**Hand-over after the visit to the bulk-handling dealer**

The dealer equips grain stores, feed mills and sand-drying plants. He wants a standard trough screw conveyor, level and floor-standing, and expects to take 120 a year. Each one will carry a single material all its life: grain, meal or dry sand up to 1.5 t/m³, with pieces up to 8 mm.

What it has to do:
- Move at least 24 m³/h, fed by a metering gate.
- Deliver to either of two bins under the floor, chosen from the control panel.
- Restart with its normal load in the trough.

What it has to fit:
- The floor openings are 700 mm along the run and 550 mm across, 3.2 m apart between centres. They can be 20 mm out, so fitters match the chutes on site.
- Material falls in between the openings, 0.9 m from the first. Power and access are at that end.
- The clear space is 5.5 m long, 600 mm wide and 700 mm high, apart from the feed point.
- The site hoist lifts 450 kg.

Conditions: dusty halls from -10 to +40 °C, with sand arriving at up to 60 °C. Electrical parts on the machine must be IP55. Dust must not reach the shaft bearings. One fitter greases once a week. Parts that wear must be renewable with the screw left in the trough.

The dealer's panel gives 400 V three-phase, with starter, isolator and jam trip built to our wiring diagram. He makes the feed hood and all guards himself and fits them before the first run.

Price aim: €6,000 ex works.

On our side, we are a sheet-metal and welding shop with a small machine room. The press brake and the paint oven both end at 2.2 m.

# The design

**How big a screw, and how fast**

Sand decides the strength and volume decides the size. I assume the trough runs about a third full. A 250 mm screw of equal pitch moves 0.0037 m³ a turn at 32% fill, so 24 m³/h needs 108 rpm. A 315 mm screw moves 0.0076 m³ and needs 53. Any bearing inside the trough will run in sand, so I take the slower screw: 315 diameter, 315 pitch, on a 60 x 6 tube.

A 3 kW, 1,420 rpm motor through 23.81 : 1 gives 60 rpm and 456 N m at 95% efficiency. At 2.2 times rated torque it starts with about 1,000 N m. I estimate that sand needs 1.9 kW, still to be tested.

**Two outlets without a gate**

One way is to run the screw in one direction, with a powered slide under the first outlet. That adds a moving part in the dust and a second control. The feed already falls between the openings, so reversing the screw does the same job with no extra part on the machine. Both outlets stay open, and the thrust must be held both ways.

The outlets are 3,182 mm apart, 345 wide and 500 long, which is more than one pitch. Their flanges are left undrilled, to be drilled with the chutes on site.

The flights stop almost 130 mm short of the drive-end seal plate and more at the tail, so they don't press material against the seals.

**Four metres from a 2.2 m shop**

The trough has to be two sections, each 2,000 long. Could the screw still be one piece? On this tube it weighs about 17 kg/m and would sag 7 mm over 4 m, half of its 15 mm clearance. A stouter tube would cure that, but a 4 m screw doesn't fit the paint oven. So there are two screws, joined by a short shaft that runs in a hanger bearing. Over 2 m the sag is 0.4 mm.

The price aim settles the sections: both are the same weldment, the second turned end for end, so one set of cut parts and one jig serve both. The trough is 3 mm S235, folded on the brake and then rolled round the bottom. Sheet of 5 mm would add about 70 kg and could take the machine past the hoist's limit. End flanges of 8 mm plate join the sections with eleven M10 bolts over an EPDM gasket.

**The hanger, standing in the flow**

At rated torque the load pushes on the flights with 456 N m / 0.118 m = 3.9 kN. The middle one of three bearings takes about five eighths of that, 2.4 kN, of which 2.1 kN is sideways.

A frame with two legs would be stiffer, but it blocks more of the flow. I hang the bearing on one 32 mm stem from a 15 mm S355 bar across the trough. The stem's weakest section lies 246 mm above the axis: 2.1 kN x 246 mm / 3,210 mm³ = 161 N/mm², and about 350 at a full-torque start. A lump caught beside the hanger can put the whole starting torque on the stem, 1,000 N m / 0.158 m = 6.3 kN, or about 485 N/mm². That calls for quenched and tempered 42CrMo4, which yields at about 650. A broad foot and collar seat against the body and under the bar, so the M20 threads are not the bending section while their preload keeps both seats closed, which has to be worked out for the start. Two fit bolts keep the bar from shifting.

A ball bearing here would have its seals exposed to sand from both sides, and would soon fail once they let any in. Instead, two hardened iron shells run 0.3 mm loose on a hardened journal, and grease pumped down the hollow stem flushes them. The body and cap are milled from flat bar and reamed together for two pins, so they stay a pair.

**Torque through the shafts**

Two M12 bolts pin each pipe end to its 40 mm C45 shaft. If one bolt carried everything, each of its two shear planes would see 456 N m / 39.9 mm = 11.4 kN, or 101 N/mm², and 222 at the start. Turned bushes, pressed and welded into the pipes, guide the shafts over 140 mm. The flights are laser-cut from 4 mm sheet, pressed one pitch at a time, with a shorter piece beside the hanger, and welded on.

The drive-end bearing holds the thrust, 2.9 kN at rated torque, between two circlips. The tail shaft slides in its bearing. From -10 to 60 °C the 4.1 m between them grows 3.4 mm, and the slot allows 7 each way.

**Keeping dust out of the end bearings**

Each end has a steel seal plate inside the end plate, with two lip seals and an acetal lantern ring between them. Grease from an outside nipple enters between the lips and leaves toward the trough. Anything that still passes falls out through a slot under the bearing.

**A drive that fits the space**

A motor above the trough would put a 250 mm flange on top of 565 mm, well over the 700 allowed. So motor, gearbox and coupling stand in line with the screw, on a welded bracket of 6 and 8 mm plate. The coupling's polyurethane buffers take small errors of line, and shims under the gearbox set the height. Four M6 holes beside the bearing take the dealer's guard.

**Bought, not made**

Motor, gearbox (820 N m), pin coupling (900 N m), flange bearings, lip seals, circlips, nipples and fasteners are standard. At 120 a year, our own drive parts would not pay.

**Order of assembly**

1. Weld and paint the trough sections, screws and bracket.
2. Bolt the sections together with the middle foot, then add the bracket.
3. Fit the drive shaft with its bearing and seal plate.
4. Lower in the first screw and bolt it, then add the coupling shaft, second screw and tail shaft.
5. Close the tail with its seal plate, end plate, foot and bearing.
6. Close the hanger round its journal and fit the bar.
7. Set the gearmotor on its shims and wire it.
8. Fit the cover over the far section and wedge the screw for transport.

**Check against the brief**

- Output: by calculation 27 m³/h against 24; the assumed 32% fill is to be proved in sand.
- Either outlet from the panel: met, by reversing.
- Floor openings: met; each outlet lies 9 mm off its nominal centre, and its flange still lies inside an opening that is 20 mm out: that takes 29 of the 40 mm free lengthwise, 20 of 45 across.
- Space: met, 4,892 x 500 x 631 mm in 5,500 x 600 x 700.
- Feed and power: met; the feed drops into the open section about 650 mm before the hanger, at the motor's end.
- Mass: to be weighed. The pieces add up to about 400 kg empty, more than the first estimate of 350, against the 450 limit.
- Pieces of 8 mm: to be tested, with new shells and with worn ones. The hanger's shells are changed once they and the journal have worn 1 mm together. I estimate that a 28 mm stem would sway 6 mm at a full-torque start, 3.7 of it by its own bending. With 0.4 of sag and 1 of wear, that would leave 7.6 of the 15 mm and could trap the largest pieces. The 32 mm stem bends 3.7 x (28/32)⁴ = 2.2 mm, so the sway is 4.5 and 9.1 mm stay free, less the errors of trough and flights, still to be added up. It blocks a little more of the flow.
- Restart under load: to be tested, with about 1,000 N m available. That is briefly above the gearbox's 820 N m rating, so its supplier must confirm the starting peak.
- Temperature: growth is met; seal life in warm sand is to be tested.
- IP55: met by the ratings, IP55 for the motor and IP68 for its cable gland.
- Wiring diagram for the panel: still to be drawn, with reversing starter, isolator, jam trip and thermal protector.
- Dust kept from the bearings, on weekly greasing: to be tested in sand at the two ends; missed at the hanger, whose open shells rely on grease and hard faces. Split lip seals must close both ends of the shells, and the shells must be changed before their wear lifts a lip off the journal. The room between the pipes, for these seals and the flanges of a renewable journal, has to be worked out and the seals' life tested in sand.
- Wearing parts renewed with the screw in place: met for the hanger shells and the lip seals, missed for the flights, which are welded on, and for the hanger's journal. The hanger shells change by dropping the cap. For the seals, the screw is propped and the end shaft drawn out. The flights must be bolted to lugs on the tube, in pieces that lift out, and the journal must be a piece of its own, bolted between flanges on the two screws so that it lifts out. The lugs, the flanges and their bolts have to be worked out; both changes cost more, and their mass comes on top of the 400 kg.
- Shop limit: met; the longest weldment is 2,000 mm.
- Price: not costed; that is due before release, against €6,000 and with the changes above. The identical sections, laser-cut plates and standard drive serve it.

Three weak spots stay open. A lump caught beside the hanger takes the stem to about 485 of the 650 N/mm² at which its skin yields, and the notch at the collar and a sudden stop add to that, so the line must be checked after such a jam. The peak must be calculated, and the stem thickened or a torque limiter fitted if it passes 650. Changing the drive-end seals means lifting off the gearmotor; the dealer must be asked if that suits him. And the machine must not run until the dealer's hood and guards are on; a label saying so must be added.

**Sand wear at the flights and hanger**

The model that follows still has the welded flights, captive journal and open shells. All three hold up its release, as each leaves a need of the brief unmet.

design.py (build123d, millimetres) builds the pieces and their assembly, and ends with product, the parts list, where each made piece names the folder of its shop programs. Its other words: bodies: what moves as one, the first standing still; joins: how the copies of a body hold; joints: a tree, each at 0 in the pose drawn; after: joints that move first; loose: taken away before the rest moves; couples: gears, screws, belts and cables; cables: drawn only; order: each copy with the way it comes from, and how far; show: about six seconds of the product at work; along: threaded on before the wire is fixed; carries: the load of its use; yearly: how many are made in a year; spec: the ratings, loads, sizes and flows of such a product; drives: what moves each axis; tools: tool points with their payload; unit: two parts of one bought reducer or screw; harnesses: wires and cables with their ends, holds and runs, cut to length; tolerances: datums, sizes and fits that matter, by piece. Part 1 of 4:

FILE: design.py
"""Trough screw conveyor: a 315 left-hand screw in two 2 m sections, a spout under each end, 3 kW gearmotor.

x runs across, y from the face of the drive plate to the tail, z up from the floor.
Plates are built flat on XY, round pieces along Z; what surrounds the screw has its origin on the screw's axis.
It is drawn as delivered: the plant fits a coupling guard and a feed hood over the open section before it runs.
"""
from math import atan, cos, hypot, pi, radians, sin, sqrt, tan

from build123d import *


# ---- Stock
SHEET = 3
PLATE = 6
THICK_PLATE = 8
HEAVY_PLATE = 15
CORNER_R = 3
EDGE_CHAMFER = 1
CLEARANCE_HOLE = {4: 4.5, 5: 5.5, 8: 9, 10: 11, 12: 14, 14: 16, 20: 22}
COARSE_PITCH = {4: 0.7, 5: 0.8, 6: 1, 8: 1.25, 12: 1.75, 20: 2.5}
DRILL_POINT = 140

# ---- Screw
AXIS_Z = 300
SCREW_D = 315
PITCH = 315
FLIGHT_T = 4
FLIGHT_PLAY = 0.2  # a side, to slide over the pipe
FULL_FLIGHTS = 5
HALF_FLIGHT_ANGLE = 205  # of the short flight that begins a screw at the hanger
HALF_FLIGHT_L = PITCH * HALF_FLIGHT_ANGLE / 360
FLIGHT_INSET = 16  # leaves 33 between a flight's end and the hanger's stem
FLIGHT_GAP = 0.1  # root gap of the butt welds
SEAM_ANGLE = 40  # the butt welds stand this far left of the top
PIPE_D, PIPE_WALL, PIPE_L = 60, 6, 1865
BUSH_SEAT_D, BUSH_L = 50, 140  # bored H8 in each pipe end
BUSH_D, BUSH_CHAMFER = BUSH_SEAT_D + 0.07, 1  # t7, pressed in
WELD_BEVEL = 3  # on pipe and bush, a vee round the mouth
PLUG_WELD_D, PLUG_WELD_AT = 14, 90
CROSS_HOLE_D = 12.5
CROSS_HOLES = (60, 120)  # from each pipe end
OUTER_HOLES_TURN = 90  # the bolts at a pipe's outer end stand square to those at the hanger, clear of the flight
CROSS_BOLT_L, CROSS_BOLT_THREAD = 90, 30  # ISO 4014 M12: the plain shank fills the pipe
SHAFT_D = 40
SEAT_D = SHAFT_D - 0.03  # f7, ground: slides into the end bearings, and the seals run on it
HUB_BORE, SHAFT_END_L = 38, 80  # DIN 748 shaft end for the coupling
HUB_SEAT_D = HUB_BORE + 0.02  # m6: the hub is warmed and goes on up to the shoulder
SPIGOT_D = SHAFT_D - 0.1  # slides in the pipe bushes and runs in the hanger
LEAD_IN = 1.5
SEAL_LEAD_L = 4  # a flatter lead-in on the ends over which the seals go on
CENTRE_D, CENTRE_ANGLE = 6.7, 60  # centre holes of the shafts

# ---- Trough
SECTION_L = 2000
FLANGE_T = THICK_PLATE
TROUGH_L = SECTION_L - 2 * FLANGE_T
SCREW_CLEARANCE = 15
TROUGH_R = SCREW_D / 2 + SCREW_CLEARANCE
TROUGH_OUT_R = TROUGH_R + SHEET
TROUGH_RISE = 265  # from the axis to the top
TOP_Z = AXIS_Z + TROUGH_RISE
TROUGH_W = 450  # over the top flanges
LIP = 18
BEND_R = 3
TOP_HOLE_X, TOP_HOLE_END, TOP_HOLE_PITCH, TOP_HOLE_COUNT = 200, 40, 320, 7
TOP_HOLES = [TOP_HOLE_END + k * TOP_HOLE_PITCH for k in range(TOP_HOLE_COUNT)]  # from the section's end
JOINT_R, JOINT_PITCH, JOINT_STEP = 195, 115, 30
SIDE_HOLES = [(side * JOINT_R, k * JOINT_PITCH) for side in (-1, 1) for k in range(3)]
BOTTOM_HOLES = [(JOINT_R * cos(radians(a)), -JOINT_R * sin(radians(a))) for a in range(JOINT_STEP, 180, JOINT_STEP)]
JOINT_HOLES = SIDE_HOLES + BOTTOM_HOLES
GASKET_T, GASKET_SEAT = 2.5, 2  # free, and squeezed by a fifth

# ---- Spouts
SPOUT_AT = 410  # its middle, from the section's outer end
SPOUT_L = 500
SPOUT_Z = 60  # top of its flange
SPOUT_H = AXIS_Z - sqrt(TROUGH_OUT_R**2 - TROUGH_R**2) - SPOUT_Z  # its sides are flush with the trough's, and end on the round
SPOUT_OPENING = 72  # degrees to each side of the trough's bottom
SPOUT_FLANGE_W, SPOUT_FLANGE_L = 460, 620

# ---- Stations along the conveyor
HEAD_Y = PLATE + GASKET_SEAT  # the first section begins
JOINT_Y = HEAD_Y + SECTION_L
SECOND_Y = JOINT_Y + GASKET_SEAT
END_Y = SECOND_Y + SECTION_L
TAIL_PLATE_Y = END_Y + GASKET_SEAT
TAIL_Y = TAIL_PLATE_Y + PLATE
HANGER_Y = HEAD_Y + TOP_HOLES[-1]
TAIL_BAR_Y = SECOND_Y + TOP_HOLES[-1]
HANGER_GAP = 70  # between the pipes
SCREW_REACH = HANGER_GAP / 2 + PIPE_L  # from the hanger to the outer end of each pipe

# ---- Drive bracket
DRIVE_PLATE_W = 500
SHAFT_HOLE_D = 60  # clears the lugs of the inner circlip
DROP_OUT_W, DROP_OUT_L = 30, 90  # a slot down from it: what passes the seals falls out under the bearing
GUARD_HOLE_D, GUARD_HOLES = 6, [(i * 71, j * 56) for i in (-1, 1) for j in (-1, 1)]  # M6, for the coupling's guard
SHELF_W, SHELF_L, SHELF_Z = 458, 565, 154
SHIM_W, SHIM_T = 36, 1  # under the gearbox's feet, picked to bring the shafts into line
CHEEK_H, CHEEK_TOP_L, CHEEK_NOSE_H, CHEEK_HEEL = 450, 380, 270, 100
CHEEK_CORNER_R = 12
SLING_HOLE_D, SLING_HOLE_AT = 100, (138, 376)
EARTH_BOLT_AT = (-165, -485)  # on the shelf, left bare of paint
NAMEPLATE_W, NAMEPLATE_H, NAMEPLATE_T, NAMEPLATE_Z = 110, 70, 0.8, 481
NAMEPLATE_RIVETS, NAMEPLATE_HOLE_D = (-49, 49), 2.8
RIVET_D, RIVET_L = 2.5, 6  # ISO 8746 grooved pin with a round head

# ---- Feet
FOOT_W, FOOT_H = 380, 225
FOOT_SADDLE_R = TROUGH_OUT_R + 4.5  # clears the flange's weld
FOOT_BEND_R = 8
SOLE_L, SOLE_CORNER = 70, 20
ANCHOR_SPAN, ANCHOR_AT = 280, 46

# ---- Cover and cross bars
BAR_W, BAR_T = 90, HEAVY_PLATE  # laps the gasket at the section's end
FITTED_D, FITTED_L, FITTED_THREAD = 9, 32, 14.5  # DIN 609 M8: its k6 shank fills the H7 holes of the hanger's bar and the trough
COVER_T = SHEET  # stiff enough to press the foam between its bolts
FOAM_T, FOAM_SEAT = 4, 2.5  # round the cover: free, and squeezed
SPACER_PLAY = 1  # of a spacer in the foam's hole
COVER_Y = HANGER_Y + BAR_W / 2 + FOAM_SEAT
COVER_L = TAIL_BAR_Y - BAR_W / 2 - FOAM_SEAT - COVER_Y
COVER_HOLES = [SECOND_Y + at - COVER_Y for at in TOP_HOLES[:-1]]
COVER_GASKET_W = 32
PLUG_RIM_D, PLUG_WALL, PLUG_GRIP, PLUG_BARB = 25, 2, 0.4, 0.8

# ---- Hanger
SHELL_BORE, SHELL_D, SHELL_FLANGE_D, SHELL_L = SPIGOT_D + 0.3, 52, 62, 52  # hard iron runs loose, and grease flushes it
SHELL_CHAMFER = 1  # outside only: the bore's mouth stays square, and leads no grit in
GREASE_GROOVE_D, GREASE_GROOVE_W, GREASE_HOLE_D = 42, 4, 5.5
HANGER_L, HANGER_W, HANGER_R = 40, 124, 39
SHELL_SEAT_L = HANGER_L + 0.4
HANGER_EAR_T, HANGER_BOLT_X, HANGER_FILLET = 14, 50, 8.5
HANGER_BOSS_W, HANGER_BOSS_H = 40, 72
CAP_PIN_D, CAP_PIN_L, CAP_PIN_AT, CAP_PIN_PROUD = 6, 20, 13, 7  # two ISO 2338 pins bring the cap into line with the body
DOWEL_D, DOWEL_L, DOWEL_PROUD = 5, 10, 2.5  # its tip stays clear of the journal in a worn-out shell
DOWEL_HOLE_DEPTH = DOWEL_L - DOWEL_PROUD
DOWEL_WALL, DOWEL_SLIT = 1, 0.5  # ISO 8752, 5.4 across when free
STEM_D, STEM_SHANK_D, STEM_L, STEM_CHAMFER = 20, 32, 276, 2
STEM_BORE = 6
STEM_ENGAGED, STEM_TAP_DEPTH, STEM_DRILL_D, STEM_DRILL_DEPTH = 27, 31, STEM_D - COARSE_PITCH[STEM_D], 36
STEM_RELIEF_D, STEM_RELIEF_W, STEM_TOP_THREAD = 16.4, 5, 45
STEM_FOOT_D, STEM_FOOT_H, STEM_FOOT_FLATS, STEM_FOOT_FILLET = 38, 18, 36, 1.5
STEM_COLLAR_D, STEM_COLLAR_T, STEM_COLLAR_FILLET = 48, 10, 6
HANGER_SHIM_T = 3  # one washer between collar and bar, picked to bring the screws into line
STEM_Z = AXIS_Z + HANGER_BOSS_H - STEM_ENGAGED
STEM_SHOULDER = TOP_Z - HANGER_SHIM_T - STEM_Z
NIPPLE_D, NIPPLE_PITCH, NIPPLE_THREAD_L, NIPPLE_TAP_DEPTH = 8, 1, 5.5, 9  # DIN 71412 A, M8 x 1
NIPPLE_FLATS, NIPPLE_HEX_H, NIPPLE_BORE = 9, 3, 2
NIPPLE_HEAD = [(2.4, 4), (2.4, 6), (3.25, 7), (3.25, 8), (2, 10), (NIPPLE_BORE / 2, 10)]  # radius, height
NIPPLE_DRILL_D, NIPPLE_DRILL_DEPTH = NIPPLE_D - NIPPLE_PITCH, 12

# ---- End bearings (UCF 208) and seals
UCF_SIDE, UCF_SQUARE, UCF_FLANGE_T, UCF_H, UCF_BOSS_D = 130, 102, 15, 36, 102
UCF_BALLS_AT, UCF_OUTER_D, UCF_OUTER_W = 21, 80, 21
UCF_WEB_T, UCF_CORNER_R, UCF_BOLT_PAD_D, UCF_BLEND = 13, 10, 27, 5
UCF_RIB_L, UCF_RIB_W, UCF_RIB_TOP = 66, 5, 17
UCF_NIPPLE_AT, UCF_NIPPLE_PAD_D, UCF_NIPPLE_PAD_R = 24.5, 12, 53
UCF_BALL_D, UCF_BALL_CIRCLE = 12, 60  # the row of balls is one ring
RING_D, RING_FROM, RING_TO, RING_SCREW_AT = 53, 2, 51.2, 43.2
RING_SCREW_ANGLES, RING_SCREW_PITCH = (30, 150), 1  # M8 x 1
DOG_SCREW_L, DOG_D, DOG_L, DOG_ENGAGED = 16, 5.5, 4, 3  # M8 x 1, in the tail bearing's ring
CAP_GROOVE_D, CAP_GROOVE_W, CAP_GROOVE_FROM = 82, 2.5, UCF_BALLS_AT + UCF_OUTER_W / 2
CAP_TOP, CAP_WALL, CAP_COLLAR_D, CAP_EDGE_R, CAP_BARB = 70, 2, 88, 6, 0.5
UCF_HOLES = [(i * UCF_SQUARE / 2, j * UCF_SQUARE / 2) for i in (-1, 1) for j in (-1, 1)]
SEAL_PLATE_T, SEAL_PLATE_CORNER, SEAL_THROAT_D = 25, 5, 42
SEAL_PLATE_W, SEAL_PLATE_H = 164, 150  # it covers the guard's holes
SEAL_TONGUE_W, SEAL_TONGUE_L = 48, 104  # one covers the drop-out slot, one takes the nipple
TOOLING_HOLE_D, TOOLING_HOLES = 6.5, [(-62, -10), (62, 10)]  # they hold it on the mill, and the end plate closes them
SEAL_D, SEAL_W, SEAL_PRESS = 72, 7, 0.25  # DIN 3760 A 40 x 72 x 7, in an H8 bore
SEAL_WALL, SEAL_LIP_D, SEAL_LIP_AT, SEAL_HEEL_D = 2, 39.2, 5, 43  # its lip is drawn free
SEAL_BORE_DEPTH, SEAL_TRACK_L = 22, 40  # the shafts are hardened along the track
LANTERN_D, LANTERN_BORE, LANTERN_L = SEAL_D - 0.1, SHAFT_D + 0.2, SEAL_BORE_DEPTH - 2 * SEAL_W - 0.5
LANTERN_GROOVE_W, LANTERN_GROOVE_DEPTH, LANTERN_CHAMFER = 3, 2.5, 0.3
LANTERN_HOLE_D, LANTERN_HOLE_ANGLES = 2.5, range(0, 360, 90)
PURGE_R, PURGE_ANGLE, PURGE_WINDOW_D = 88, -15, 20  # the seals' nipple, and the end plate's hole for the grease gun
PURGE_AT = (PURGE_R * cos(radians(PURGE_ANGLE)), PURGE_R * sin(radians(PURGE_ANGLE)))
PURGE_TAP_DEPTH, PURGE_PLUG_L = 6.5, 8  # M8 x 1
CIRCLIP_T, CIRCLIP_D, GROOVE_D, GROOVE_W = 1.75, 47, 37.5, 1.85  # DIN 471, 40
CIRCLIP_LUG, CIRCLIP_LUG_R, CIRCLIP_EYE_D, CIRCLIP_EYE_SPAN, CIRCLIP_GAP = 8, 2, 2.5, 9, 3

# ---- Pin coupling
COUPLING_D, COUPLING_Y, COUPLING_GAP = 146, -114, 2
COUPLING_DISC_L = 34
PIN_HUB_D, PIN_HUB_L = 80, 55
NOSE_D, NOSE_L = 66, SHAFT_END_L - PIN_HUB_L  # the pin half's hub goes on into a recess of the other half
SOCKET_STEP_D, SOCKET_STEP_L, SOCKET_HUB_D, SOCKET_HUB_L = 118, 50, 76, 107
PIN_COUNT, PIN_CIRCLE, PIN_D = 8, 106, 14
BUFFER_D, BUFFER_L = 27, 28
PIN_HALF_Y, SOCKET_HALF_Y = COUPLING_Y + COUPLING_GAP / 2, COUPLING_Y - COUPLING_GAP / 2
KEYS = {28: (8, 7, 4, 3.3), 38: (10, 8, 5, 3.3), 40: (12, 8, 5, 3.3)}  # DIN 6885: width, height, depth in shaft, in hub
KEY_TOP = {d: d / 2 - depth + height for d, (_, height, depth, _) in KEYS.items()}
KEY_L, KEY_AT = 70, SHAFT_END_L / 2  # both keys: about 130 N/mm2 in the steel hubs at the rated torque
PIN_HUB_SCREW_AT, SOCKET_HUB_SCREW_AT = 42, 90

# ---- Shafts, each measured from its end toward the motor
DRIVE_SHAFT_Y = PIN_HALF_Y - NOSE_L
DRIVE_SHAFT_L = HANGER_Y - SCREW_REACH + BUSH_L - DRIVE_SHAFT_Y
DRIVE_SHAFT_HOLES = [DRIVE_SHAFT_L - BUSH_L + at for at in CROSS_HOLES]
CIRCLIP_GROOVES = (-DRIVE_SHAFT_Y - RING_TO - GROOVE_W, -DRIVE_SHAFT_Y - RING_FROM)
COUPLING_SHAFT_L = 2 * BUSH_L + HANGER_GAP
COUPLING_SHAFT_HOLES = [COUPLING_SHAFT_L / 2 + side * (HANGER_GAP / 2 + at) for side in (-1, 1) for at in CROSS_HOLES]
TAIL_SHAFT_L = 350
TAIL_SHAFT_HOLES = [BUSH_L - at for at in CROSS_HOLES]
TAIL_SHAFT_Y = HANGER_Y + SCREW_REACH - BUSH_L
DOG_SLOT_W, DOG_SLOT_L, DOG_SLOT_DEPTH, DOG_SLOT_AT = 6, 20, 4, TAIL_Y + RING_SCREW_AT - TAIL_SHAFT_Y
SPIGOT_L = BUSH_L + LEAD_IN
DRIVE_TRACK_AT, TAIL_TRACK_AT = PLATE - DRIVE_SHAFT_Y, TAIL_Y - SEAL_TRACK_L - TAIL_SHAFT_Y  # clear of the circlip grooves and the slot

# ---- Gearbox; its lengths run from the output face toward the motor
GEARBOX_Y = -228
GEARBOX_ROWS = [(0, 67, 50), (67, 74, 57), (158, 76, 59)]  # length, half width, half width of the top
GEARBOX_TOP, GEARBOX_SHOULDER, GEARBOX_BLEND = 82, 47, 5
GEARBOX_AXIS_H = AXIS_Z - SHELF_Z - SHIM_T
GEARBOX_FOOT_W, GEARBOX_FOOT_L, GEARBOX_FOOT_T, GEARBOX_FOOT_AT, GEARBOX_FOOT_CORNER = 212, 180, 20, 65, 5
GEARBOX_FOOT_BLEND, BLEND_SUNK, GEARBOX_SPOT_D = 12, 1, 26
GEARBOX_HOLES_ACROSS, GEARBOX_HOLES_ALONG = 180, 145
GEARBOX_HOLES = [(i * GEARBOX_HOLES_ACROSS / 2, GEARBOX_FOOT_AT + j * GEARBOX_HOLES_ALONG / 2) for i in (-1, 1) for j in (-1, 1)]
GEARBOX_L, GEARBOX_COVER_T, GEARBOX_WALL = 250, 10, 6
GEARBOX_COVER_SCREWS = [(side * x, y) for side in (-1, 1) for x, y in ((45, 71), (66, 43), (66, -70), (45, -108))]
GEARBOX_SCREW_D = 8
GEARBOX_ROOMS = [(26, 81), (105, 147)]  # second and first stage
FIRST_WHEEL, FIRST_PINION_FROM, OUTPUT_BORE_TO, END_ROOM = (109, 143), 107, 101, 2
SEAM = 1  # between two castings
RIVET_HEAD_D, RIVET_HEAD_H = 5, 1
GEARBOX_PLATE_L, GEARBOX_PLATE_W, GEARBOX_PLATE_AT, GEARBOX_RIVET_SPAN = 60, 72, 104, 62
OIL_PLUG_D, OIL_PLUG_H, OIL_PLUG_SOCKET = 22, 3, 8
FILLER_AT, SIDE_PLUG_X, SIDE_PLUG_AT, LEVEL_DROP = 17, 72, 49, 16
DRAIN_DROP = 100
ADAPTER_FLANGE_T, ADAPTER_NECK_D, ADAPTER_RIB_W = 20, 140, 22
ADAPTER_FLARE = [(76, 216), (119, 227)]  # radius, length
ADAPTER_RECESS, ADAPTER_TAP_DEPTH, ADAPTER_DRILL_DEPTH = 4.5, 23, 30  # IEC 100 B5 input
RIM_PLUG_D, RIM_PLUG_H, RIM_PLUG_SOCKET, RIM_PLUG_ANGLE = 16, 2, 6, 70
PRY_SLOT_W, PRY_SLOT_T, PRY_SLOT_DEPTH, PRY_SLOT_ANGLE = 12, 4, 8, 82  # in the rim, to lever the motor off
OUTPUT_D, OUTPUT_L, OUTPUT_JOURNAL_D = 40, SHAFT_END_L, 45
OUTPUT_SHOULDER = SOCKET_HALF_Y - SOCKET_HUB_L - GEARBOX_Y
INPUT_SLEEVE_D, INPUT_SLEEVE_TO, LAYSHAFT_D = 45, 245, 25
INPUT_BEARING_D, INPUT_BEARING_W, INPUT_BEARING_AT = 75, 16, 215  # 6009
FIRST_STAGE, SECOND_STAGE = (1, 18, 100), (2, 14, 60)  # module, teeth of pinion and wheel
LAYSHAFT_DROP = SECOND_STAGE[0] * sum(SECOND_STAGE[1:]) / 2
FIRST_RATIO, SECOND_RATIO = FIRST_STAGE[2] / FIRST_STAGE[1], SECOND_STAGE[2] / SECOND_STAGE[1]
RATIO = FIRST_RATIO * SECOND_RATIO
GEAR_EFFICIENCY = 0.95
RUNNING_PLAY = 0.1

# ---- Motor, IEC 100 B5; its lengths run from the flange's face toward the fan
MOTOR_WATTS, MOTOR_RPM, MOTOR_AMPS, STARTING_FACTOR = 3000, 1420, 6.6, 2.2
MOTOR_DROP = 15
MOTOR_Y, MOTOR_Z = GEARBOX_Y - GEARBOX_L, AXIS_Z - MOTOR_DROP
B5_D, B5_CIRCLE, B5_HOLE_D, B5_SPIGOT_D, B5_SPIGOT_H = 250, 215, 14.5, 180, 4
B5_RIM_T, B5_WEB_T, B5_RIM_W = 14, 10, 4.5
B5_HOLES = [(B5_CIRCLE / 2 * cos(radians(a)), B5_CIRCLE / 2 * sin(radians(a))) for a in range(45, 360, 90)]
B5_RIB_L, B5_RIB_W, B5_RIB_H, B5_STEP_D, B5_SPOT_D = 32, 4, 3.5, 200, 28
MOTOR_SHAFT_D, MOTOR_SHAFT_L, MOTOR_KEY_L, MOTOR_JOURNAL_D = 28, 60, 50, 30
SHIELD_D, SHIELD_L, SHIELD_BLEND = 170, 40, 9
FRAME_D, FRAME_L = 164, 262
REAR_SHIELD_D, REAR_SHIELD_T = 198, 6  # leaves an air slot under the cowl that no finger passes
FINS_FROM, FINS_TO, FIN_T = 44, 240, 2.6
FINS = [(6, 104), (18, 104), (30, 101), (42, 97)]  # from the middle of each side: place, tip
PAD_X, PAD_TOP, PAD_EDGE, PAD_L, PADS_AT = 59, 85, 70, 20, (105, 173)  # seats for bolt-on feet
PAD_HOLE_D, PAD_HOLE_DEPTH, PAD_SPOT_D, PAD_SPOT_DEPTH = 6, 12, 14, 1
RAIL_W, RAIL_TOP = 9, 80  # from seat to seat
LUG_COUNT, LUG_TIP, LUG_W = 3, 105, 18  # where the shields bolt to the frame
LUG_SPANS = [(B5_WEB_T, SHIELD_L), (SHIELD_L + SEAM, 58), (216, FINS_TO)]
ROTOR_D, ROTOR_FROM, ROTOR_TO, AIR_GAP = 98, 70, 200, 0.4
WINDING_ROOM_D, WINDING_ROOM_L = 152, 40
COWL_D, COWL_FROM, COWL_STEP, COWL_STEP_L, COWL_TAPER, MOTOR_L = 216, 233, 269, 4, 294, 326
COWL_WAIST_D, COWL_END_D, COWL_T = 210, 186, 1.2
COWL_TAPER_R, COWL_RIM_R = 40, 3
COWL_SCREW_AT, COWL_SCREW_ANGLES, COWL_SCREW_D = 252, (60, 180, 300), 5
COWL_SCREW_L, COWL_LUG_L, COWL_LUG_W, COWL_TAP_DEPTH = 12, 14, 12, 14
GRILLE_D, GRILLE_SUNK, GRILLE_PITCH, GRILLE_HOLE = 174, 2, 11, 7
GRILLE_RINGS = (0, 1, 3, 4, 5, 6, 7)  # pierced, in pitches from the middle
FAN_D, FAN_FROM, FAN_TO, FAN_BLADES = 165, 272, 308, 7
FAN_DISC_D, FAN_HUB_D, FAN_T = 135, 44, 2.5
RATING_PLATE_W, RATING_PLATE_L, RATING_PLATE_AT, RATING_RIVET_SPAN = 48, 75, 139, 66

# ---- Terminal box; its heights run outward from the motor's axis
BOX_SIDE, BOX_AT, BOX_FLOOR, BOX_TOP, BOX_WALL, BOX_LID_T = 98, 98, 119, 160, 3, 10
BOX_CORNER_R, BOX_NECK, LID_EDGE_R = 6, 88, 2.5
BOX_SCREW_D, BOX_SCREW_L, BOX_SCREW_SQUARE, BOX_SCREW_DEPTH, BOX_BOSS_D, LID_HOLLOW = 4, 20, 84, 14, 12, 74
BOARD_T, BOARD_BACK, BOARD_DROP, STUD_PITCH, STUD_D, STUD_L = 12, 13, 15, 20, 4, 10
STUD_SEAT, LINK_W, LINK_T = 3, 9, 1
EARTH_STUD_AT = (30, 22)  # behind and above the middle of the box
BLOCK_AT, BLOCK_SIDE, BLOCK_H = (-35, 26), 16, 14  # terminal block of the winding's thermal protector
BLOCK_PITCH, BLOCK_MOUTH_D, BLOCK_MOUTH_DEPTH = 8, 4, 4
GLAND_D, GLAND_PITCH, GLAND_THREAD_L = 20, 1.5, 8  # M20 x 1.5
GLAND_OUT, GLAND_AT, GLAND_PAD_D = 138, 77, 28
GLAND_FLATS, GLAND_HEX_H, GLAND_NUT, GLAND_DOME_D, GLAND_DOME_R, GLAND_H = 24, 4, (8, 17), 23, 5, 22
CABLE_D = 9.5

PACKER_L, PACKER_H, PACKER_T, PACKER_Y = 190, 165, 12, 1510
PACKER_X = SCREW_D / 2 + 0.1  # its face toward the flight
PACKER_Z = AXIS_Z - sqrt(TROUGH_R**2 - (PACKER_X + PACKER_T) ** 2)

# ---- Fasteners, by thread
ACROSS_FLATS = {4: 7, 8: 13, 10: 16, 12: 18, 14: 21, 20: 30}
HEAD_H = {8: 5.3, 10: 6.4, 12: 7.5, 14: 8.8}
NUT_H = {4: 3.2, 8: 6.8, 10: 8.4, 12: 10.8, 14: 12.8, 20: 18}
THIN_NUT_H = 4  # ISO 4035 M8
LOCK_INSERT_H = {8: 2.4, 12: 3.6, 14: 4.2}  # ISO 7040
PAN_HEADS = {4: (8, 3.1), 5: (9.5, 3.7)}
WASHERS = {8: (8.4, 16, 1.6), 12: (13, 24, 2.5), 14: (15, 28, 2.5)}  # ISO 7089
TOOTHED_WASHERS = {8: (8.4, 15, 0.8), 10: (10.5, 18, 0.9)}  # DIN 6798 A: they lock, and carry earth through the paint
WEDGE_WASHERS = {8: (8.7, 16.6, 2.5), 12: (13, 25.4, 3.4), 20: (21.4, 39, 3.4)}  # wedge-locking pairs, wide series
WASHER_T, TOOTHED_T, WEDGE_T = ({d: sizes[2] for d, sizes in kind.items()} for kind in (WASHERS, TOOTHED_WASHERS, WEDGE_WASHERS))
SET_SCREW_D, SET_SCREW_SOCKET, RING_SCREW_L, HUB_SCREW_L = 8, 4, 8, 12
TIP_CHAMFER = 0.6

ON_BASE = (Align.CENTER, Align.CENTER, Align.MIN)
HANGING = (Align.CENTER, Align.CENTER, Align.MAX)
FROM_EDGE = (Align.CENTER, Align.MIN)


# ======== Shared sketches and features

def u_outline(radius):
    """A half round below the axis, with straight sides up to the trough's top."""
    with BuildSketch() as outline:
        with BuildLine():
            Polyline((-radius, 0), (-radius, TROUGH_RISE), (radius, TROUGH_RISE), (radius, 0))
            ThreePointArc((radius, 0), (0, -radius), (-radius, 0))
        make_face()
    return outline.sketch


def joint_face():
    """The drilled U on which two sections meet."""
    outside, inside = u_outline(TROUGH_W / 2), u_outline(TROUGH_R)
    with BuildSketch() as face:
        add(outside)
        fillet(face.vertices().group_by(Axis.Y)[-1], CORNER_R)
        add(inside, mode=Mode.SUBTRACT)
        with Locations(*JOINT_HOLES):
            Circle(CLEARANCE_HOLE[10] / 2, mode=Mode.SUBTRACT)
    return face.sketch


def end_plate_holes():
    """For the trough's flange, the shaft with its drop-out slot, a UCF 208 unit and the seals' nipple."""
    with BuildSketch() as holes:
        Circle(SHAFT_HOLE_D / 2)
        RectangleRounded(DROP_OUT_W, DROP_OUT_L, CORNER_R, align=(Align.CENTER, Align.MAX))
        with Locations(*JOINT_HOLES):
            Circle(CLEARANCE_HOLE[10] / 2)
        with Locations(*UCF_HOLES):
            Circle(CLEARANCE_HOLE[14] / 2)
        with Locations(PURGE_AT):
            Circle(PURGE_WINDOW_D / 2)
    return holes.sketch


def half_section(*corners):
    """The (radius, height) outline of a round piece, to revolve about Z."""
    with BuildSketch(Plane.XZ) as section:
        with BuildLine():
            Polyline(*corners, close=True)
        make_face()
    return section.sketch


def stepped_section(start, *steps):
    """The half section of a solid shaft from start, by (diameter, end) steps."""
    corners, z = [(0, start)], start
    for d, end in steps:
        corners += [(d / 2, z), (d / 2, end)]
        z = end
    return half_section(*corners, (0, z))


def cone_depth(d, angle):
    """Of a drill's point or a centre hole."""
    return d / 2 / tan(radians(angle / 2))


def drilled_section(d, depth):
    """The half section of a blind hole below z = 0, with the drill's point."""
    return half_section((0, 0), (d / 2, 0), (d / 2, -depth), (0, -depth - cone_depth(d, DRILL_POINT)))


def cross_holes(heights):
    """Coupling bolt holes, to extrude along X."""
    with BuildSketch(Plane.YZ) as holes:
        with Locations(*[(0, z) for z in heights]):
            Circle(CROSS_HOLE_D / 2)
    return holes.sketch


def key_seat(shaft_d, length, at):
    """The floor of a DIN 6885 keyway on the +Y side of a shaft, facing outward."""
    width, _, depth, _ = KEYS[shaft_d]
    with BuildSketch(Plane((0, shaft_d / 2 - depth, at), x_dir=(0, 0, 1), z_dir=(0, 1, 0))) as seat:
        SlotOverall(length, width)
    return seat.sketch


def keyed_bore(shaft_d):
    """A hub's bore with its DIN 6885 keyway on the +Y side."""
    width, _, _, depth = KEYS[shaft_d]
    with BuildSketch() as bore:
        Circle(shaft_d / 2)
        Rectangle(width, shaft_d / 2 + depth, align=FROM_EDGE)
    return bore.sketch


def radial(radius, height, angle=90):
    """A place on a round piece, with Z pointing outward."""
    out = Vector(cos(radians(angle)), sin(radians(angle)), 0)
    return Location(Plane(out * radius + Vector(0, 0, height), x_dir=(0, 0, 1), z_dir=out))


# ======== Trough

def make_trough():
    edge, under = TROUGH_W / 2, TROUGH_RISE - SHEET
    reach_x, reach_y = TROUGH_W * sin(radians(SPOUT_OPENING)), TROUGH_W * cos(radians(SPOUT_OPENING))
    with BuildPart() as trough:
        with BuildSketch():
            with BuildLine():
                FilletPolyline((TROUGH_R, 0), (TROUGH_R, TROUGH_RISE), (edge, TROUGH_RISE), (edge, TROUGH_RISE - LIP),
                               radius=BEND_R + SHEET)
                Line((edge, TROUGH_RISE - LIP), (edge - SHEET, TROUGH_RISE - LIP))
                FilletPolyline((edge - SHEET, TROUGH_RISE - LIP), (edge - SHEET, under), (TROUGH_OUT_R, under), (TROUGH_OUT_R, 0),
                               radius=BEND_R)
                mirror(about=Plane.YZ)
                for r in (TROUGH_R, TROUGH_OUT_R):
                    ThreePointArc((-r, 0), (0, -r), (r, 0))
            make_face()
        extrude(amount=TROUGH_L, dir=(0, 0, 1))
        with BuildSketch(Plane.XY.offset(SPOUT_AT - FLANGE_T)):  # outlet
            Polygon((0, 0), (-reach_x, -reach_y), (0, -TROUGH_W), (reach_x, -reach_y), align=None)
        extrude(amount=SPOUT_L / 2, both=True, mode=Mode.SUBTRACT)
        with BuildSketch(Plane.XZ.offset(-TROUGH_RISE)):  # cover bolts
            with Locations(*[(side * TOP_HOLE_X, at - FLANGE_T) for side in (-1, 1) for at in TOP_HOLES[:-1]]):
                Circle(CLEARANCE_HOLE[8] / 2)
            with Locations(*[(side * TOP_HOLE_X, TOP_HOLES[-1] - FLANGE_T) for side in (-1, 1)]):  # reamed, for the hanger's bar
                Circle(FITTED_D / 2)
        extrude(amount=SHEET, mode=Mode.SUBTRACT)
    return trough.part


def make_end_flange():
    face = joint_face()
    with BuildPart() as flange:
        extrude(face, amount=FLANGE_T, dir=(0, 0, 1))
    return flange.part


def make_flange_gasket():
    face = joint_face()
    with BuildPart() as gasket:
        extrude(face, amount=GASKET_T, dir=(0, 0, 1))
    return gasket.part


def make_spout_side():
    with BuildPart() as side:
        with BuildSketch():
            Rectangle(SPOUT_L, SPOUT_H, align=FROM_EDGE)
        extrude(amount=SHEET)
    return side.part


def make_spout_end():
    with BuildPart() as end:
        with BuildSketch():
            with Locations((0, SPOUT_Z - AXIS_Z)):
                Rectangle(2 * TROUGH_OUT_R, SPOUT_H, align=FROM_EDGE)
            Circle(TROUGH_OUT_R, mode=Mode.SUBTRACT)
        extrude(amount=SHEET)
    return end.part


def make_spout_flange():
    """Plain: it is drilled together with the plant's chute."""
    with BuildPart() as flange:
        with BuildSketch():
            RectangleRounded(SPOUT_FLANGE_W, SPOUT_FLANGE_L, CORNER_R)
            Rectangle(2 * TROUGH_R, SPOUT_L, mode=Mode.SUBTRACT)
        extrude(amount=PLATE)
    return flange.part


def make_tail_plate():
    outline, holes = u_outline(TROUGH_W / 2), end_plate_holes()
    with BuildPart() as plate:
        with BuildSketch() as face:
            add(outline)
            fillet(face.vertices().group_by(Axis.Y)[-1], CORNER_R)
            add(holes, mode=Mode.SUBTRACT)
        extrude(amount=PLATE, dir=(0, 0, 1))
    return plate.part


def make_foot():
    """A saddle on the lower flange bolts, with a sole folded toward the tail."""
    floor, top = -AXIS_Z, FOOT_H - AXIS_Z
    with BuildPart() as foot:
        with BuildSketch(Plane.YZ):
            with BuildLine():
                FilletPolyline((top, 0), (floor, 0), (floor, SOLE_L), radius=FOOT_BEND_R + PLATE)
                Line((floor, SOLE_L), (floor + PLATE, SOLE_L))
                FilletPolyline((floor + PLATE, SOLE_L), (floor + PLATE, PLATE), (top, PLATE), radius=FOOT_BEND_R)
                Line((top, PLATE), (top, 0))
            make_face()
        extrude(amount=FOOT_W / 2, both=True)
        chamfer(foot.edges().filter_by(Axis.Y).group_by(Axis.Z)[-1], SOLE_CORNER)
        fillet(foot.edges().filter_by(Axis.Z).group_by(Axis.Y)[-1], CORNER_R)
        with BuildSketch():
            Circle(FOOT_SADDLE_R)
            with Locations(*BOTTOM_HOLES):
                Circle(CLEARANCE_HOLE[10] / 2)
        extrude(amount=PLATE, mode=Mode.SUBTRACT)
        with BuildSketch(Plane.XZ.offset(AXIS_Z)):  # for M12 anchors
            with Locations((-ANCHOR_SPAN / 2, ANCHOR_AT), (ANCHOR_SPAN / 2, ANCHOR_AT)):
                Circle(CLEARANCE_HOLE[12] / 2)
        extrude(amount=-PLATE, mode=Mode.SUBTRACT)
    return foot.part


def make_cover():
    with BuildPart() as cover:
        with BuildSketch():
            RectangleRounded(TROUGH_W, COVER_L, CORNER_R, align=FROM_EDGE)
            with Locations(*[(side * TOP_HOLE_X, at) for side in (-1, 1) for at in COVER_HOLES]):
                Circle(CLEARANCE_HOLE[8] / 2, mode=Mode.SUBTRACT)
        extrude(amount=COVER_T)
    return cover.part


def make_cover_gasket():
    with BuildPart() as gasket:
        with BuildSketch():
            Rectangle(COVER_GASKET_W, COVER_L, align=FROM_EDGE)
            with Locations(*[(0, at) for at in COVER_HOLES]):
                Circle(WASHERS[8][1] / 2 + SPACER_PLAY, mode=Mode.SUBTRACT)
        extrude(amount=FOAM_T)
    return gasket.part


def make_bar_gasket():
    """On the side of a cross bar, where the cover's end presses it."""
    with BuildPart() as gasket:
        with BuildSketch():
            Rectangle(TROUGH_W - 2 * CORNER_R, FOAM_SEAT + COVER_T, align=FROM_EDGE)
        extrude(amount=FOAM_T)
    return gasket.part


def make_cover_spacer():
    """Takes a cover bolt's force, and sets the foam's squeeze."""
    return ring(*WASHERS[8][:2], FOAM_SEAT)


def cross_bar_outline():
    with BuildSketch() as outline:
        RectangleRounded(TROUGH_W, BAR_W, CORNER_R)
        Circle(CLEARANCE_HOLE[STEM_D] / 2, mode=Mode.SUBTRACT)
    return outline.sketch


def make_cross_bar():
    """Ties the walls at the far end of each section; the middle hole takes a hanger."""
    outline = cross_bar_outline()
    with BuildPart() as bar:
        extrude(outline, amount=BAR_T)
        with GridLocations(2 * TOP_HOLE_X, 0, 2, 1):
            Hole(FITTED_D / 2)
    return bar.part


def make_bar_plug():
    """Keeps the dust in where a cross bar carries no hanger; its barb catches under the bar."""
    body = CLEARANCE_HOLE[STEM_D] + PLUG_GRIP
    section = stepped_section(-BAR_T - PLUG_WALL, (body + 2 * PLUG_BARB, -BAR_T), (body, 0), (PLUG_RIM_D, PLUG_WALL))
    with BuildPart() as plug:
        revolve(section, Axis.Z)
        rims = plug.edges().filter_by(GeomType.CIRCLE).sort_by(Axis.Z)
        chamfer([rims[0], rims[-1]], PLUG_WALL / 2)
        Cylinder(body / 2 - PLUG_WALL, BAR_T + PLUG_WALL, align=HANGING, mode=Mode.SUBTRACT)
    return plug.part


def make_transport_packer():
    with BuildPart() as packer:
        with BuildSketch():
            Rectangle(PACKER_L, PACKER_H, align=FROM_EDGE)
        extrude(amount=PACKER_T)
    return packer.part


# ======== Drive bracket

def drive_plate_outline():
    holes = end_plate_holes()
    with BuildSketch() as outline:
        with Locations((0, -AXIS_Z)):
            RectangleRounded(DRIVE_PLATE_W, TOP_Z, CORNER_R, align=FROM_EDGE)
        add(holes, mode=Mode.SUBTRACT)
    return outline.sketch


def make_drive_plate():
    outline = drive_plate_outline()
    with BuildPart() as plate:
        extrude(outline, amount=PLATE)
        with Locations(*GUARD_HOLES):
            Hole(GUARD_HOLE_D / 2)
        with Locations(*[(x, NAMEPLATE_Z - AXIS_Z) for x in NAMEPLATE_RIVETS]):
            Hole(RIVET_D / 2)
    return plate.part


def make_cheek():
    with BuildPart() as cheek:
        with BuildSketch() as outline:
            Polygon((0, CHEEK_HEEL), (CHEEK_HEEL, 0), (SHELF_L, 0), (SHELF_L, CHEEK_NOSE_H), (CHEEK_TOP_L, CHEEK_H), (0, CHEEK_H),
                    align=None)
            fillet(outline.vertices().filter_by(lambda corner: corner.X > 0), CHEEK_CORNER_R)
            with Locations(SLING_HOLE_AT):
                Circle(SLING_HOLE_D / 2, mode=Mode.SUBTRACT)
        extrude(amount=PLATE)
    return cheek.part


def make_shelf():
    with BuildPart() as shelf:
        with BuildSketch():
            Rectangle(SHELF_W, SHELF_L, align=(Align.CENTER, Align.MAX))
            with Locations(*[(x, GEARBOX_Y - at) for x, at in GEARBOX_HOLES]):
                Circle(CLEARANCE_HOLE[12] / 2, mode=Mode.SUBTRACT)
            with Locations(EARTH_BOLT_AT):
                Circle(CLEARANCE_HOLE[8] / 2, mode=Mode.SUBTRACT)
        extrude(amount=THICK_PLATE)
    return shelf.part


def make_gearbox_shim():
    """Its slots open inward, so that it is changed with the bolts in place."""
    edge, slot = GEARBOX_FOOT_W / 2, CLEARANCE_HOLE[12]
    with BuildPart() as shim:
        with BuildSketch():
            with Locations((edge - SHIM_W / 2, 0)):
                RectangleRounded(SHIM_W, GEARBOX_FOOT_L, GEARBOX_FOOT_CORNER)
            with Locations(*[(GEARBOX_HOLES_ACROSS / 2 - SHIM_W / 2, side * GEARBOX_HOLES_ALONG / 2) for side in (-1, 1)]):
                SlotCenterToCenter(SHIM_W, slot, mode=Mode.SUBTRACT)
        extrude(amount=SHIM_T)
    return shim.part


def make_nameplate():
    with BuildPart() as plate:
        with BuildSketch():
            RectangleRounded(NAMEPLATE_W, NAMEPLATE_H, CORNER_R / 2)
            with Locations(*[(x, 0) for x in NAMEPLATE_RIVETS]):
                Circle(NAMEPLATE_HOLE_D / 2, mode=Mode.SUBTRACT)
        extrude(amount=NAMEPLATE_T)
    return plate.part


def make_nameplate_rivet():
    section = stepped_section(-RIVET_L, (RIVET_D, 0), (RIVET_HEAD_D, RIVET_HEAD_H))
    with BuildPart() as rivet:
        revolve(section, Axis.Z)
        fillet(rivet.edges().filter_by(GeomType.CIRCLE).sort_by(Axis.Z)[-1], 0.8 * RIVET_HEAD_H)
    return rivet.part


# ======== Screw

def flighting(turns):
    """A left-hand helicoid from +X upward. Its axial section widens toward the pipe, so that the sheet is equally thick."""
    root, rim = PIPE_D / 2 + FLIGHT_PLAY, SCREW_D / 2
    radii = [root * (rim / root) ** (k / 6) for k in range(7)]
    upper = [(r, FLIGHT_T / 2 * hypot(1, PITCH / (2 * pi * r))) for r in radii]
    lower = [(r, -z) for r, z in upper]
    with BuildPart() as flight:
        with BuildLine() as path:
            Helix(PITCH, turns * PITCH, rim, lefthand=True)
        with BuildSketch(Plane.XZ):
            with BuildLine():
                Spline(*upper)
                Line(upper[-1], lower[-1])
                Spline(*lower)
                Line(lower[0], upper[0])
            make_face()
        sweep(path=path.line, is_frenet=True)
        with Locations(radial(0, 0, 0), radial(0, turns * PITCH, -360 * turns)):
            Box(4 * FLIGHT_T, FLIGHT_GAP, SCREW_D, align=ON_BASE, mode=Mode.SUBTRACT)
    return flight.part


def make_flight():
    return flighting(1)


def make_half_flight():
    """Begins a screw at the hanger. Its free end is square, so that it pushes lumps ahead and doesn't ride over them."""
    return flighting(HALF_FLIGHT_ANGLE / 360)


def make_screw_pipe():
    """From the hanger's end on. Each end is bored for a bush, and bevelled and drilled for its welds."""
    seat = BUSH_SEAT_D / 2
    with BuildPart() as pipe:
        with BuildSketch():
            Circle(PIPE_D / 2)
            Circle(PIPE_D / 2 - PIPE_WALL, mode=Mode.SUBTRACT)
        extrude(amount=PIPE_L)
        with Locations(*PIPE_MOUTHS):
            Cylinder(seat, BUSH_L, align=ON_BASE, mode=Mode.SUBTRACT)
            Cone(seat + WELD_BEVEL, seat, WELD_BEVEL, align=ON_BASE, mode=Mode.SUBTRACT)
            with Locations(radial(0, PLUG_WELD_AT)):
                Hole(PLUG_WELD_D / 2)
            with Locations(*[radial(0, at, 0) for at in CROSS_HOLES]):
                Hole(CROSS_HOLE_D / 2)
    return pipe.part


def make_pipe_bush():
    """Pressed into the pipe, so that its whole length takes the bending; then welded round the mouth and through two plug holes."""
    holes = cross_holes(CROSS_HOLES)
    with BuildPart() as bush:
        with BuildSketch():
            Circle(BUSH_D / 2)
            Circle(SHAFT_D / 2, mode=Mode.SUBTRACT)
        extrude(amount=BUSH_L)
        mouth, inner_end = bush.edges().filter_by(GeomType.CIRCLE).group_by(Axis.Z)
        chamfer([*inner_end, mouth.sort_by(SortBy.RADIUS)[0]], BUSH_CHAMFER)
        chamfer(bush.edges().filter_by(GeomType.CIRCLE).group_by(Axis.Z)[0].sort_by(SortBy.RADIUS)[-1], WELD_BEVEL)
        extrude(holes, amount=PIPE_D, both=True, mode=Mode.SUBTRACT)
    return bush.part


def turned_shaft(holes, *steps, far_lead=LEAD_IN):
    """From z = 0 by (diameter, end) steps, with lead-ins, centre holes and the holes of its cross bolts."""
    section, bolts = stepped_section(0, *steps), cross_holes(holes)
    with BuildPart() as shaft:
        revolve(section, Axis.Z)
        chamfer(shaft.faces().sort_by(Axis.Z)[0].edges(), LEAD_IN)
        far_end = shaft.faces().sort_by(Axis.Z)[-1]
        chamfer(far_end.edges(), LEAD_IN, far_lead, reference=far_end)
        with Locations(along(0), along(steps[-1][1]) * FLIP):
            Cone(CENTRE_D / 2, 0, cone_depth(CENTRE_D, CENTRE_ANGLE), align=ON_BASE, mode=Mode.SUBTRACT)
        extrude(bolts, amount=SHAFT_D, both=True, mode=Mode.SUBTRACT)
    return shaft.part


def make_drive_shaft():
    """A circlip on each side of the bearing takes the screw's thrust."""
    blank = turned_shaft(DRIVE_SHAFT_HOLES, (HUB_SEAT_D, SHAFT_END_L), (SEAT_D, DRIVE_SHAFT_L - SPIGOT_L), (SPIGOT_D, DRIVE_SHAFT_L),
                         far_lead=SEAL_LEAD_L)
    keyway = key_seat(HUB_BORE, KEY_L, KEY_AT)
    with BuildPart() as shaft:
        add(blank)
        with BuildSketch(*[Plane.XY.offset(at) for at in CIRCLIP_GROOVES]):
            Circle(SHAFT_D)
            Circle(GROOVE_D / 2, mode=Mode.SUBTRACT)
        extrude(amount=GROOVE_W, mode=Mode.SUBTRACT)
        extrude(keyway, amount=SHAFT_D, mode=Mode.SUBTRACT)
    return shaft.part


def make_coupling_shaft():
    """Joins the two pipes; its hardened middle is the hanger's journal."""
    return turned_shaft(COUPLING_SHAFT_HOLES, (SPIGOT_D, COUPLING_SHAFT_L))


def make_tail_shaft():
    """It slides in the tail bearing as the screw warms, and turns the inner ring by a dog screw in its slot."""
    blank = turned_shaft(TAIL_SHAFT_HOLES, (SPIGOT_D, SPIGOT_L), (SEAT_D, TAIL_SHAFT_L), far_lead=SEAL_LEAD_L)
    with BuildPart() as shaft:
        add(blank)
        with BuildSketch(Plane(radial(SHAFT_D / 2, DOG_SLOT_AT))):
            SlotOverall(DOG_SLOT_L, DOG_SLOT_W)
        extrude(amount=DOG_SLOT_DEPTH, both=True, mode=Mode.SUBTRACT)
    return shaft.part


# ======== Hanger

def hanger_outline(boss):
    """Half of the split housing, above its joint."""
    with BuildSketch() as outline:
        Circle(HANGER_R)
        Rectangle(HANGER_W, HANGER_W, align=FROM_EDGE, mode=Mode.INTERSECT)
        Rectangle(HANGER_W, HANGER_EAR_T, align=FROM_EDGE)
        if boss:
            Rectangle(HANGER_BOSS_W, HANGER_BOSS_H, align=FROM_EDGE)
        fillet(outline.vertices().filter_by(lambda corner: abs(hypot(corner.X, corner.Y) - HANGER_R) < 0.01 and corner.Y > 1),
               HANGER_FILLET)
        Circle(SHELL_D / 2, mode=Mode.SUBTRACT)
    return outline.sketch


def make_hanger_body():
    outline = hanger_outline(boss=True)
    core_hole = radial(HANGER_BOSS_H, 0) * drilled_section(STEM_DRILL_D, STEM_DRILL_DEPTH)
    with BuildPart() as body:
        extrude(outline, amount=HANGER_L / 2, both=True)
        revolve(core_hole, Axis.Y, mode=Mode.SUBTRACT)
        with Locations(radial(HANGER_BOSS_H, 0)):
            Hole(STEM_D / 2, STEM_TAP_DEPTH)  # M20
            Hole(GREASE_HOLE_D / 2, HANGER_BOSS_H)
            with GridLocations(0, 2 * HANGER_BOLT_X, 1, 2):
                Hole(CLEARANCE_HOLE[8] / 2)
        with Locations(radial(0, CAP_PIN_AT)):
            with GridLocations(0, 2 * HANGER_BOLT_X, 1, 2):
                Hole(CAP_PIN_D / 2)
    return body.part


def make_hanger_cap():
    outline = hanger_outline(boss=False)
    dowel_hole = radial(0, 0, 270) * drilled_section(DOWEL_D, SHELL_D / 2 + DOWEL_HOLE_DEPTH)
    with BuildPart() as cap:
        extrude(outline, amount=HANGER_L / 2, both=True)
        revolve(dowel_hole, Axis.Y, mode=Mode.SUBTRACT)
        with Locations(radial(0, 0, 270)):
            with GridLocations(0, 2 * HANGER_BOLT_X, 1, 2):
                Hole(8 / 2)  # M8
        with Locations(radial(0, -CAP_PIN_AT)):
            with GridLocations(0, 2 * HANGER_BOLT_X, 1, 2):
                Hole(CAP_PIN_D / 2)
    return cap.part


def make_hanger_shell():
    """Half of a ring. The hole in its crown passes grease in the upper shell and takes the dowel in the lower."""
    end, neck = SHELL_L / 2, SHELL_SEAT_L / 2
    section = stepped_section(-end, (SHELL_FLANGE_D, -neck), (SHELL_D, neck), (SHELL_FLANGE_D, end))
    with BuildPart() as shell:
        revolve(section, Axis.Z)
        rims = shell.edges().filter_by(GeomType.CIRCLE).group_by(Axis.Z)
        chamfer(rims[0] + rims[-1], SHELL_CHAMFER)
        Hole(SHELL_BORE / 2)
        Cylinder(GREASE_GROOVE_D / 2, GREASE_GROOVE_W, mode=Mode.SUBTRACT)
        with Locations(radial(SHELL_D / 2, 0)):
            Hole(GREASE_HOLE_D / 2)
        split(bisect_by=Plane.ZX)
    return shell.part

def make_hanger_stem():
    """Its M20 ends draw its foot onto the body and its collar under the bar, so that no thread takes the bending. It is bored for grease."""
    foot, collar = STEM_ENGAGED + STEM_FOOT_H, STEM_SHOULDER - STEM_COLLAR_T
    section = stepped_section(0, (STEM_D, STEM_ENGAGED - STEM_RELIEF_W), (STEM_RELIEF_D, STEM_ENGAGED), (STEM_FOOT_D, foot),
                              (STEM_SHANK_D, collar), (STEM_COLLAR_D, STEM_SHOULDER), (STEM_D, STEM_L))
    core_hole = along(STEM_L) * drilled_section(NIPPLE_DRILL_D, NIPPLE_DRILL_DEPTH)
    with BuildPart() as stem:
        revolve(section, Axis.Z)
        rims = stem.edges().filter_by(GeomType.CIRCLE).sort_by(Axis.Z)
        chamfer([rims[0], rims[-1]], STEM_CHAMFER)
        for z, radius in ((foot, STEM_FOOT_FILLET), (collar, STEM_COLLAR_FILLET)):
            fillet(stem.edges().filter_by(GeomType.CIRCLE).sort_by_distance((STEM_SHANK_D / 2, 0, z))[0], radius)
        with Locations(*[radial(STEM_FOOT_FLATS / 2, foot, angle) for angle in (90, 270)]):
            Box(2 * STEM_FOOT_H, STEM_FOOT_D, STEM_FOOT_D, align=ON_BASE, mode=Mode.SUBTRACT)
        revolve(core_hole, Axis.Z, mode=Mode.SUBTRACT)
        with Locations((0, 0, STEM_L)):
            Hole(STEM_BORE / 2)
            Hole(NIPPLE_D / 2, NIPPLE_TAP_DEPTH)  # M8 x 1
    return stem.part


def make_hanger_shim():
    return ring(CLEARANCE_HOLE[STEM_D], STEM_COLLAR_D, HANGER_SHIM_T)


# ======== End bearings and seals

def seal_plate_outline(throat_d):
    with BuildSketch() as outline:
        Rectangle(SEAL_PLATE_W, SEAL_PLATE_H)
        for angle in (-90, PURGE_ANGLE):
            with PolarLocations(SEAL_TONGUE_L / 2, 1, angle):
                Rectangle(SEAL_TONGUE_L, SEAL_TONGUE_W)
        fillet(outline.vertices(), SEAL_PLATE_CORNER)
        Circle(throat_d / 2, mode=Mode.SUBTRACT)
    return outline.sketch


PURGE_WAY = radial(SEAL_TONGUE_L, SEAL_BORE_DEPTH / 2, PURGE_ANGLE)  # the plugged mouth of the drilling from the nipple to the lantern ring


def make_seal_plate():
    """Holds two lip seals and a lantern ring against the inside of an end plate. It is greased from outside, and has nothing to adjust."""
    outline = seal_plate_outline(SEAL_THROAT_D)
    port = Pos(*PURGE_AT) * FLIP
    core_hole = port * drilled_section(NIPPLE_DRILL_D, NIPPLE_DRILL_DEPTH)
    with BuildPart() as plate:
        extrude(outline, amount=SEAL_PLATE_T, dir=(0, 0, 1))
        with Locations(FLIP):
            CounterSinkHole(SEAL_D / 2, SEAL_D / 2 + EDGE_CHAMFER, SEAL_BORE_DEPTH, 90)
        with Locations(PURGE_WAY):
            CounterBoreHole(NIPPLE_DRILL_D / 2, NIPPLE_D / 2, NIPPLE_TAP_DEPTH, SEAL_TONGUE_L)  # M8 x 1
        revolve(core_hole, Axis(port), mode=Mode.SUBTRACT)
        with Locations(port):
            Hole(NIPPLE_D / 2, PURGE_TAP_DEPTH)  # M8 x 1
        with Locations(*UCF_HOLES):
            Hole(CLEARANCE_HOLE[14] / 2)
        with Locations(*TOOLING_HOLES):
            Hole(TOOLING_HOLE_D / 2)
    return plate.part


def make_lip_seal():
    """Its open side, at +Z, faces the trough: the outer seal holds the grease, and the inner one lets it out against the dust."""
    outside, heel = (SEAL_D + SEAL_PRESS) / 2, SEAL_HEEL_D / 2
    wall, lip_back, lip_end = outside - SEAL_WALL, heel + SEAL_WALL, SEAL_W - TIP_CHAMFER
    section = half_section((heel, 0), (outside, 0), (outside, lip_end), (outside - TIP_CHAMFER, SEAL_W), (wall, SEAL_W), (wall, SEAL_WALL),
                           (lip_back, SEAL_WALL), (lip_back, lip_end), (heel, lip_end), (SEAL_LIP_D / 2, SEAL_LIP_AT), (heel, SEAL_WALL))
    with BuildPart() as seal:
        revolve(section, Axis.Z)  # its steel case and garter spring are one with the rubber
    return seal.part


def make_lantern_ring():
    """Leads the grease in between the seals. Its bore centres the seal plate on the shaft whenever the bearing's bolts are slack."""
    blank = ring(LANTERN_BORE, LANTERN_D, LANTERN_L)
    with BuildPart() as lantern:
        add(blank)
        chamfer(lantern.edges().filter_by(GeomType.CIRCLE), LANTERN_CHAMFER)
        with BuildSketch(Plane.XY.offset(LANTERN_L / 2)):  # a groove outside, and one in the bore
            Circle(SEAL_D)
            Circle(LANTERN_D / 2 - LANTERN_GROOVE_DEPTH, mode=Mode.SUBTRACT)
            Circle(LANTERN_BORE / 2 + LANTERN_GROOVE_DEPTH)
        extrude(amount=LANTERN_GROOVE_W / 2, both=True, mode=Mode.SUBTRACT)
        with Locations(*[radial(LANTERN_D / 2, LANTERN_L / 2, angle) for angle in LANTERN_HOLE_ANGLES]):
            Hole(LANTERN_HOLE_D / 2, (LANTERN_D - LANTERN_BORE) / 2)
    return lantern.part


def ring(bore, outside, length):
    with BuildPart() as part:
        with BuildSketch():
            Circle(outside / 2)
            Circle(bore / 2, mode=Mode.SUBTRACT)
        extrude(amount=length)
    return part.part
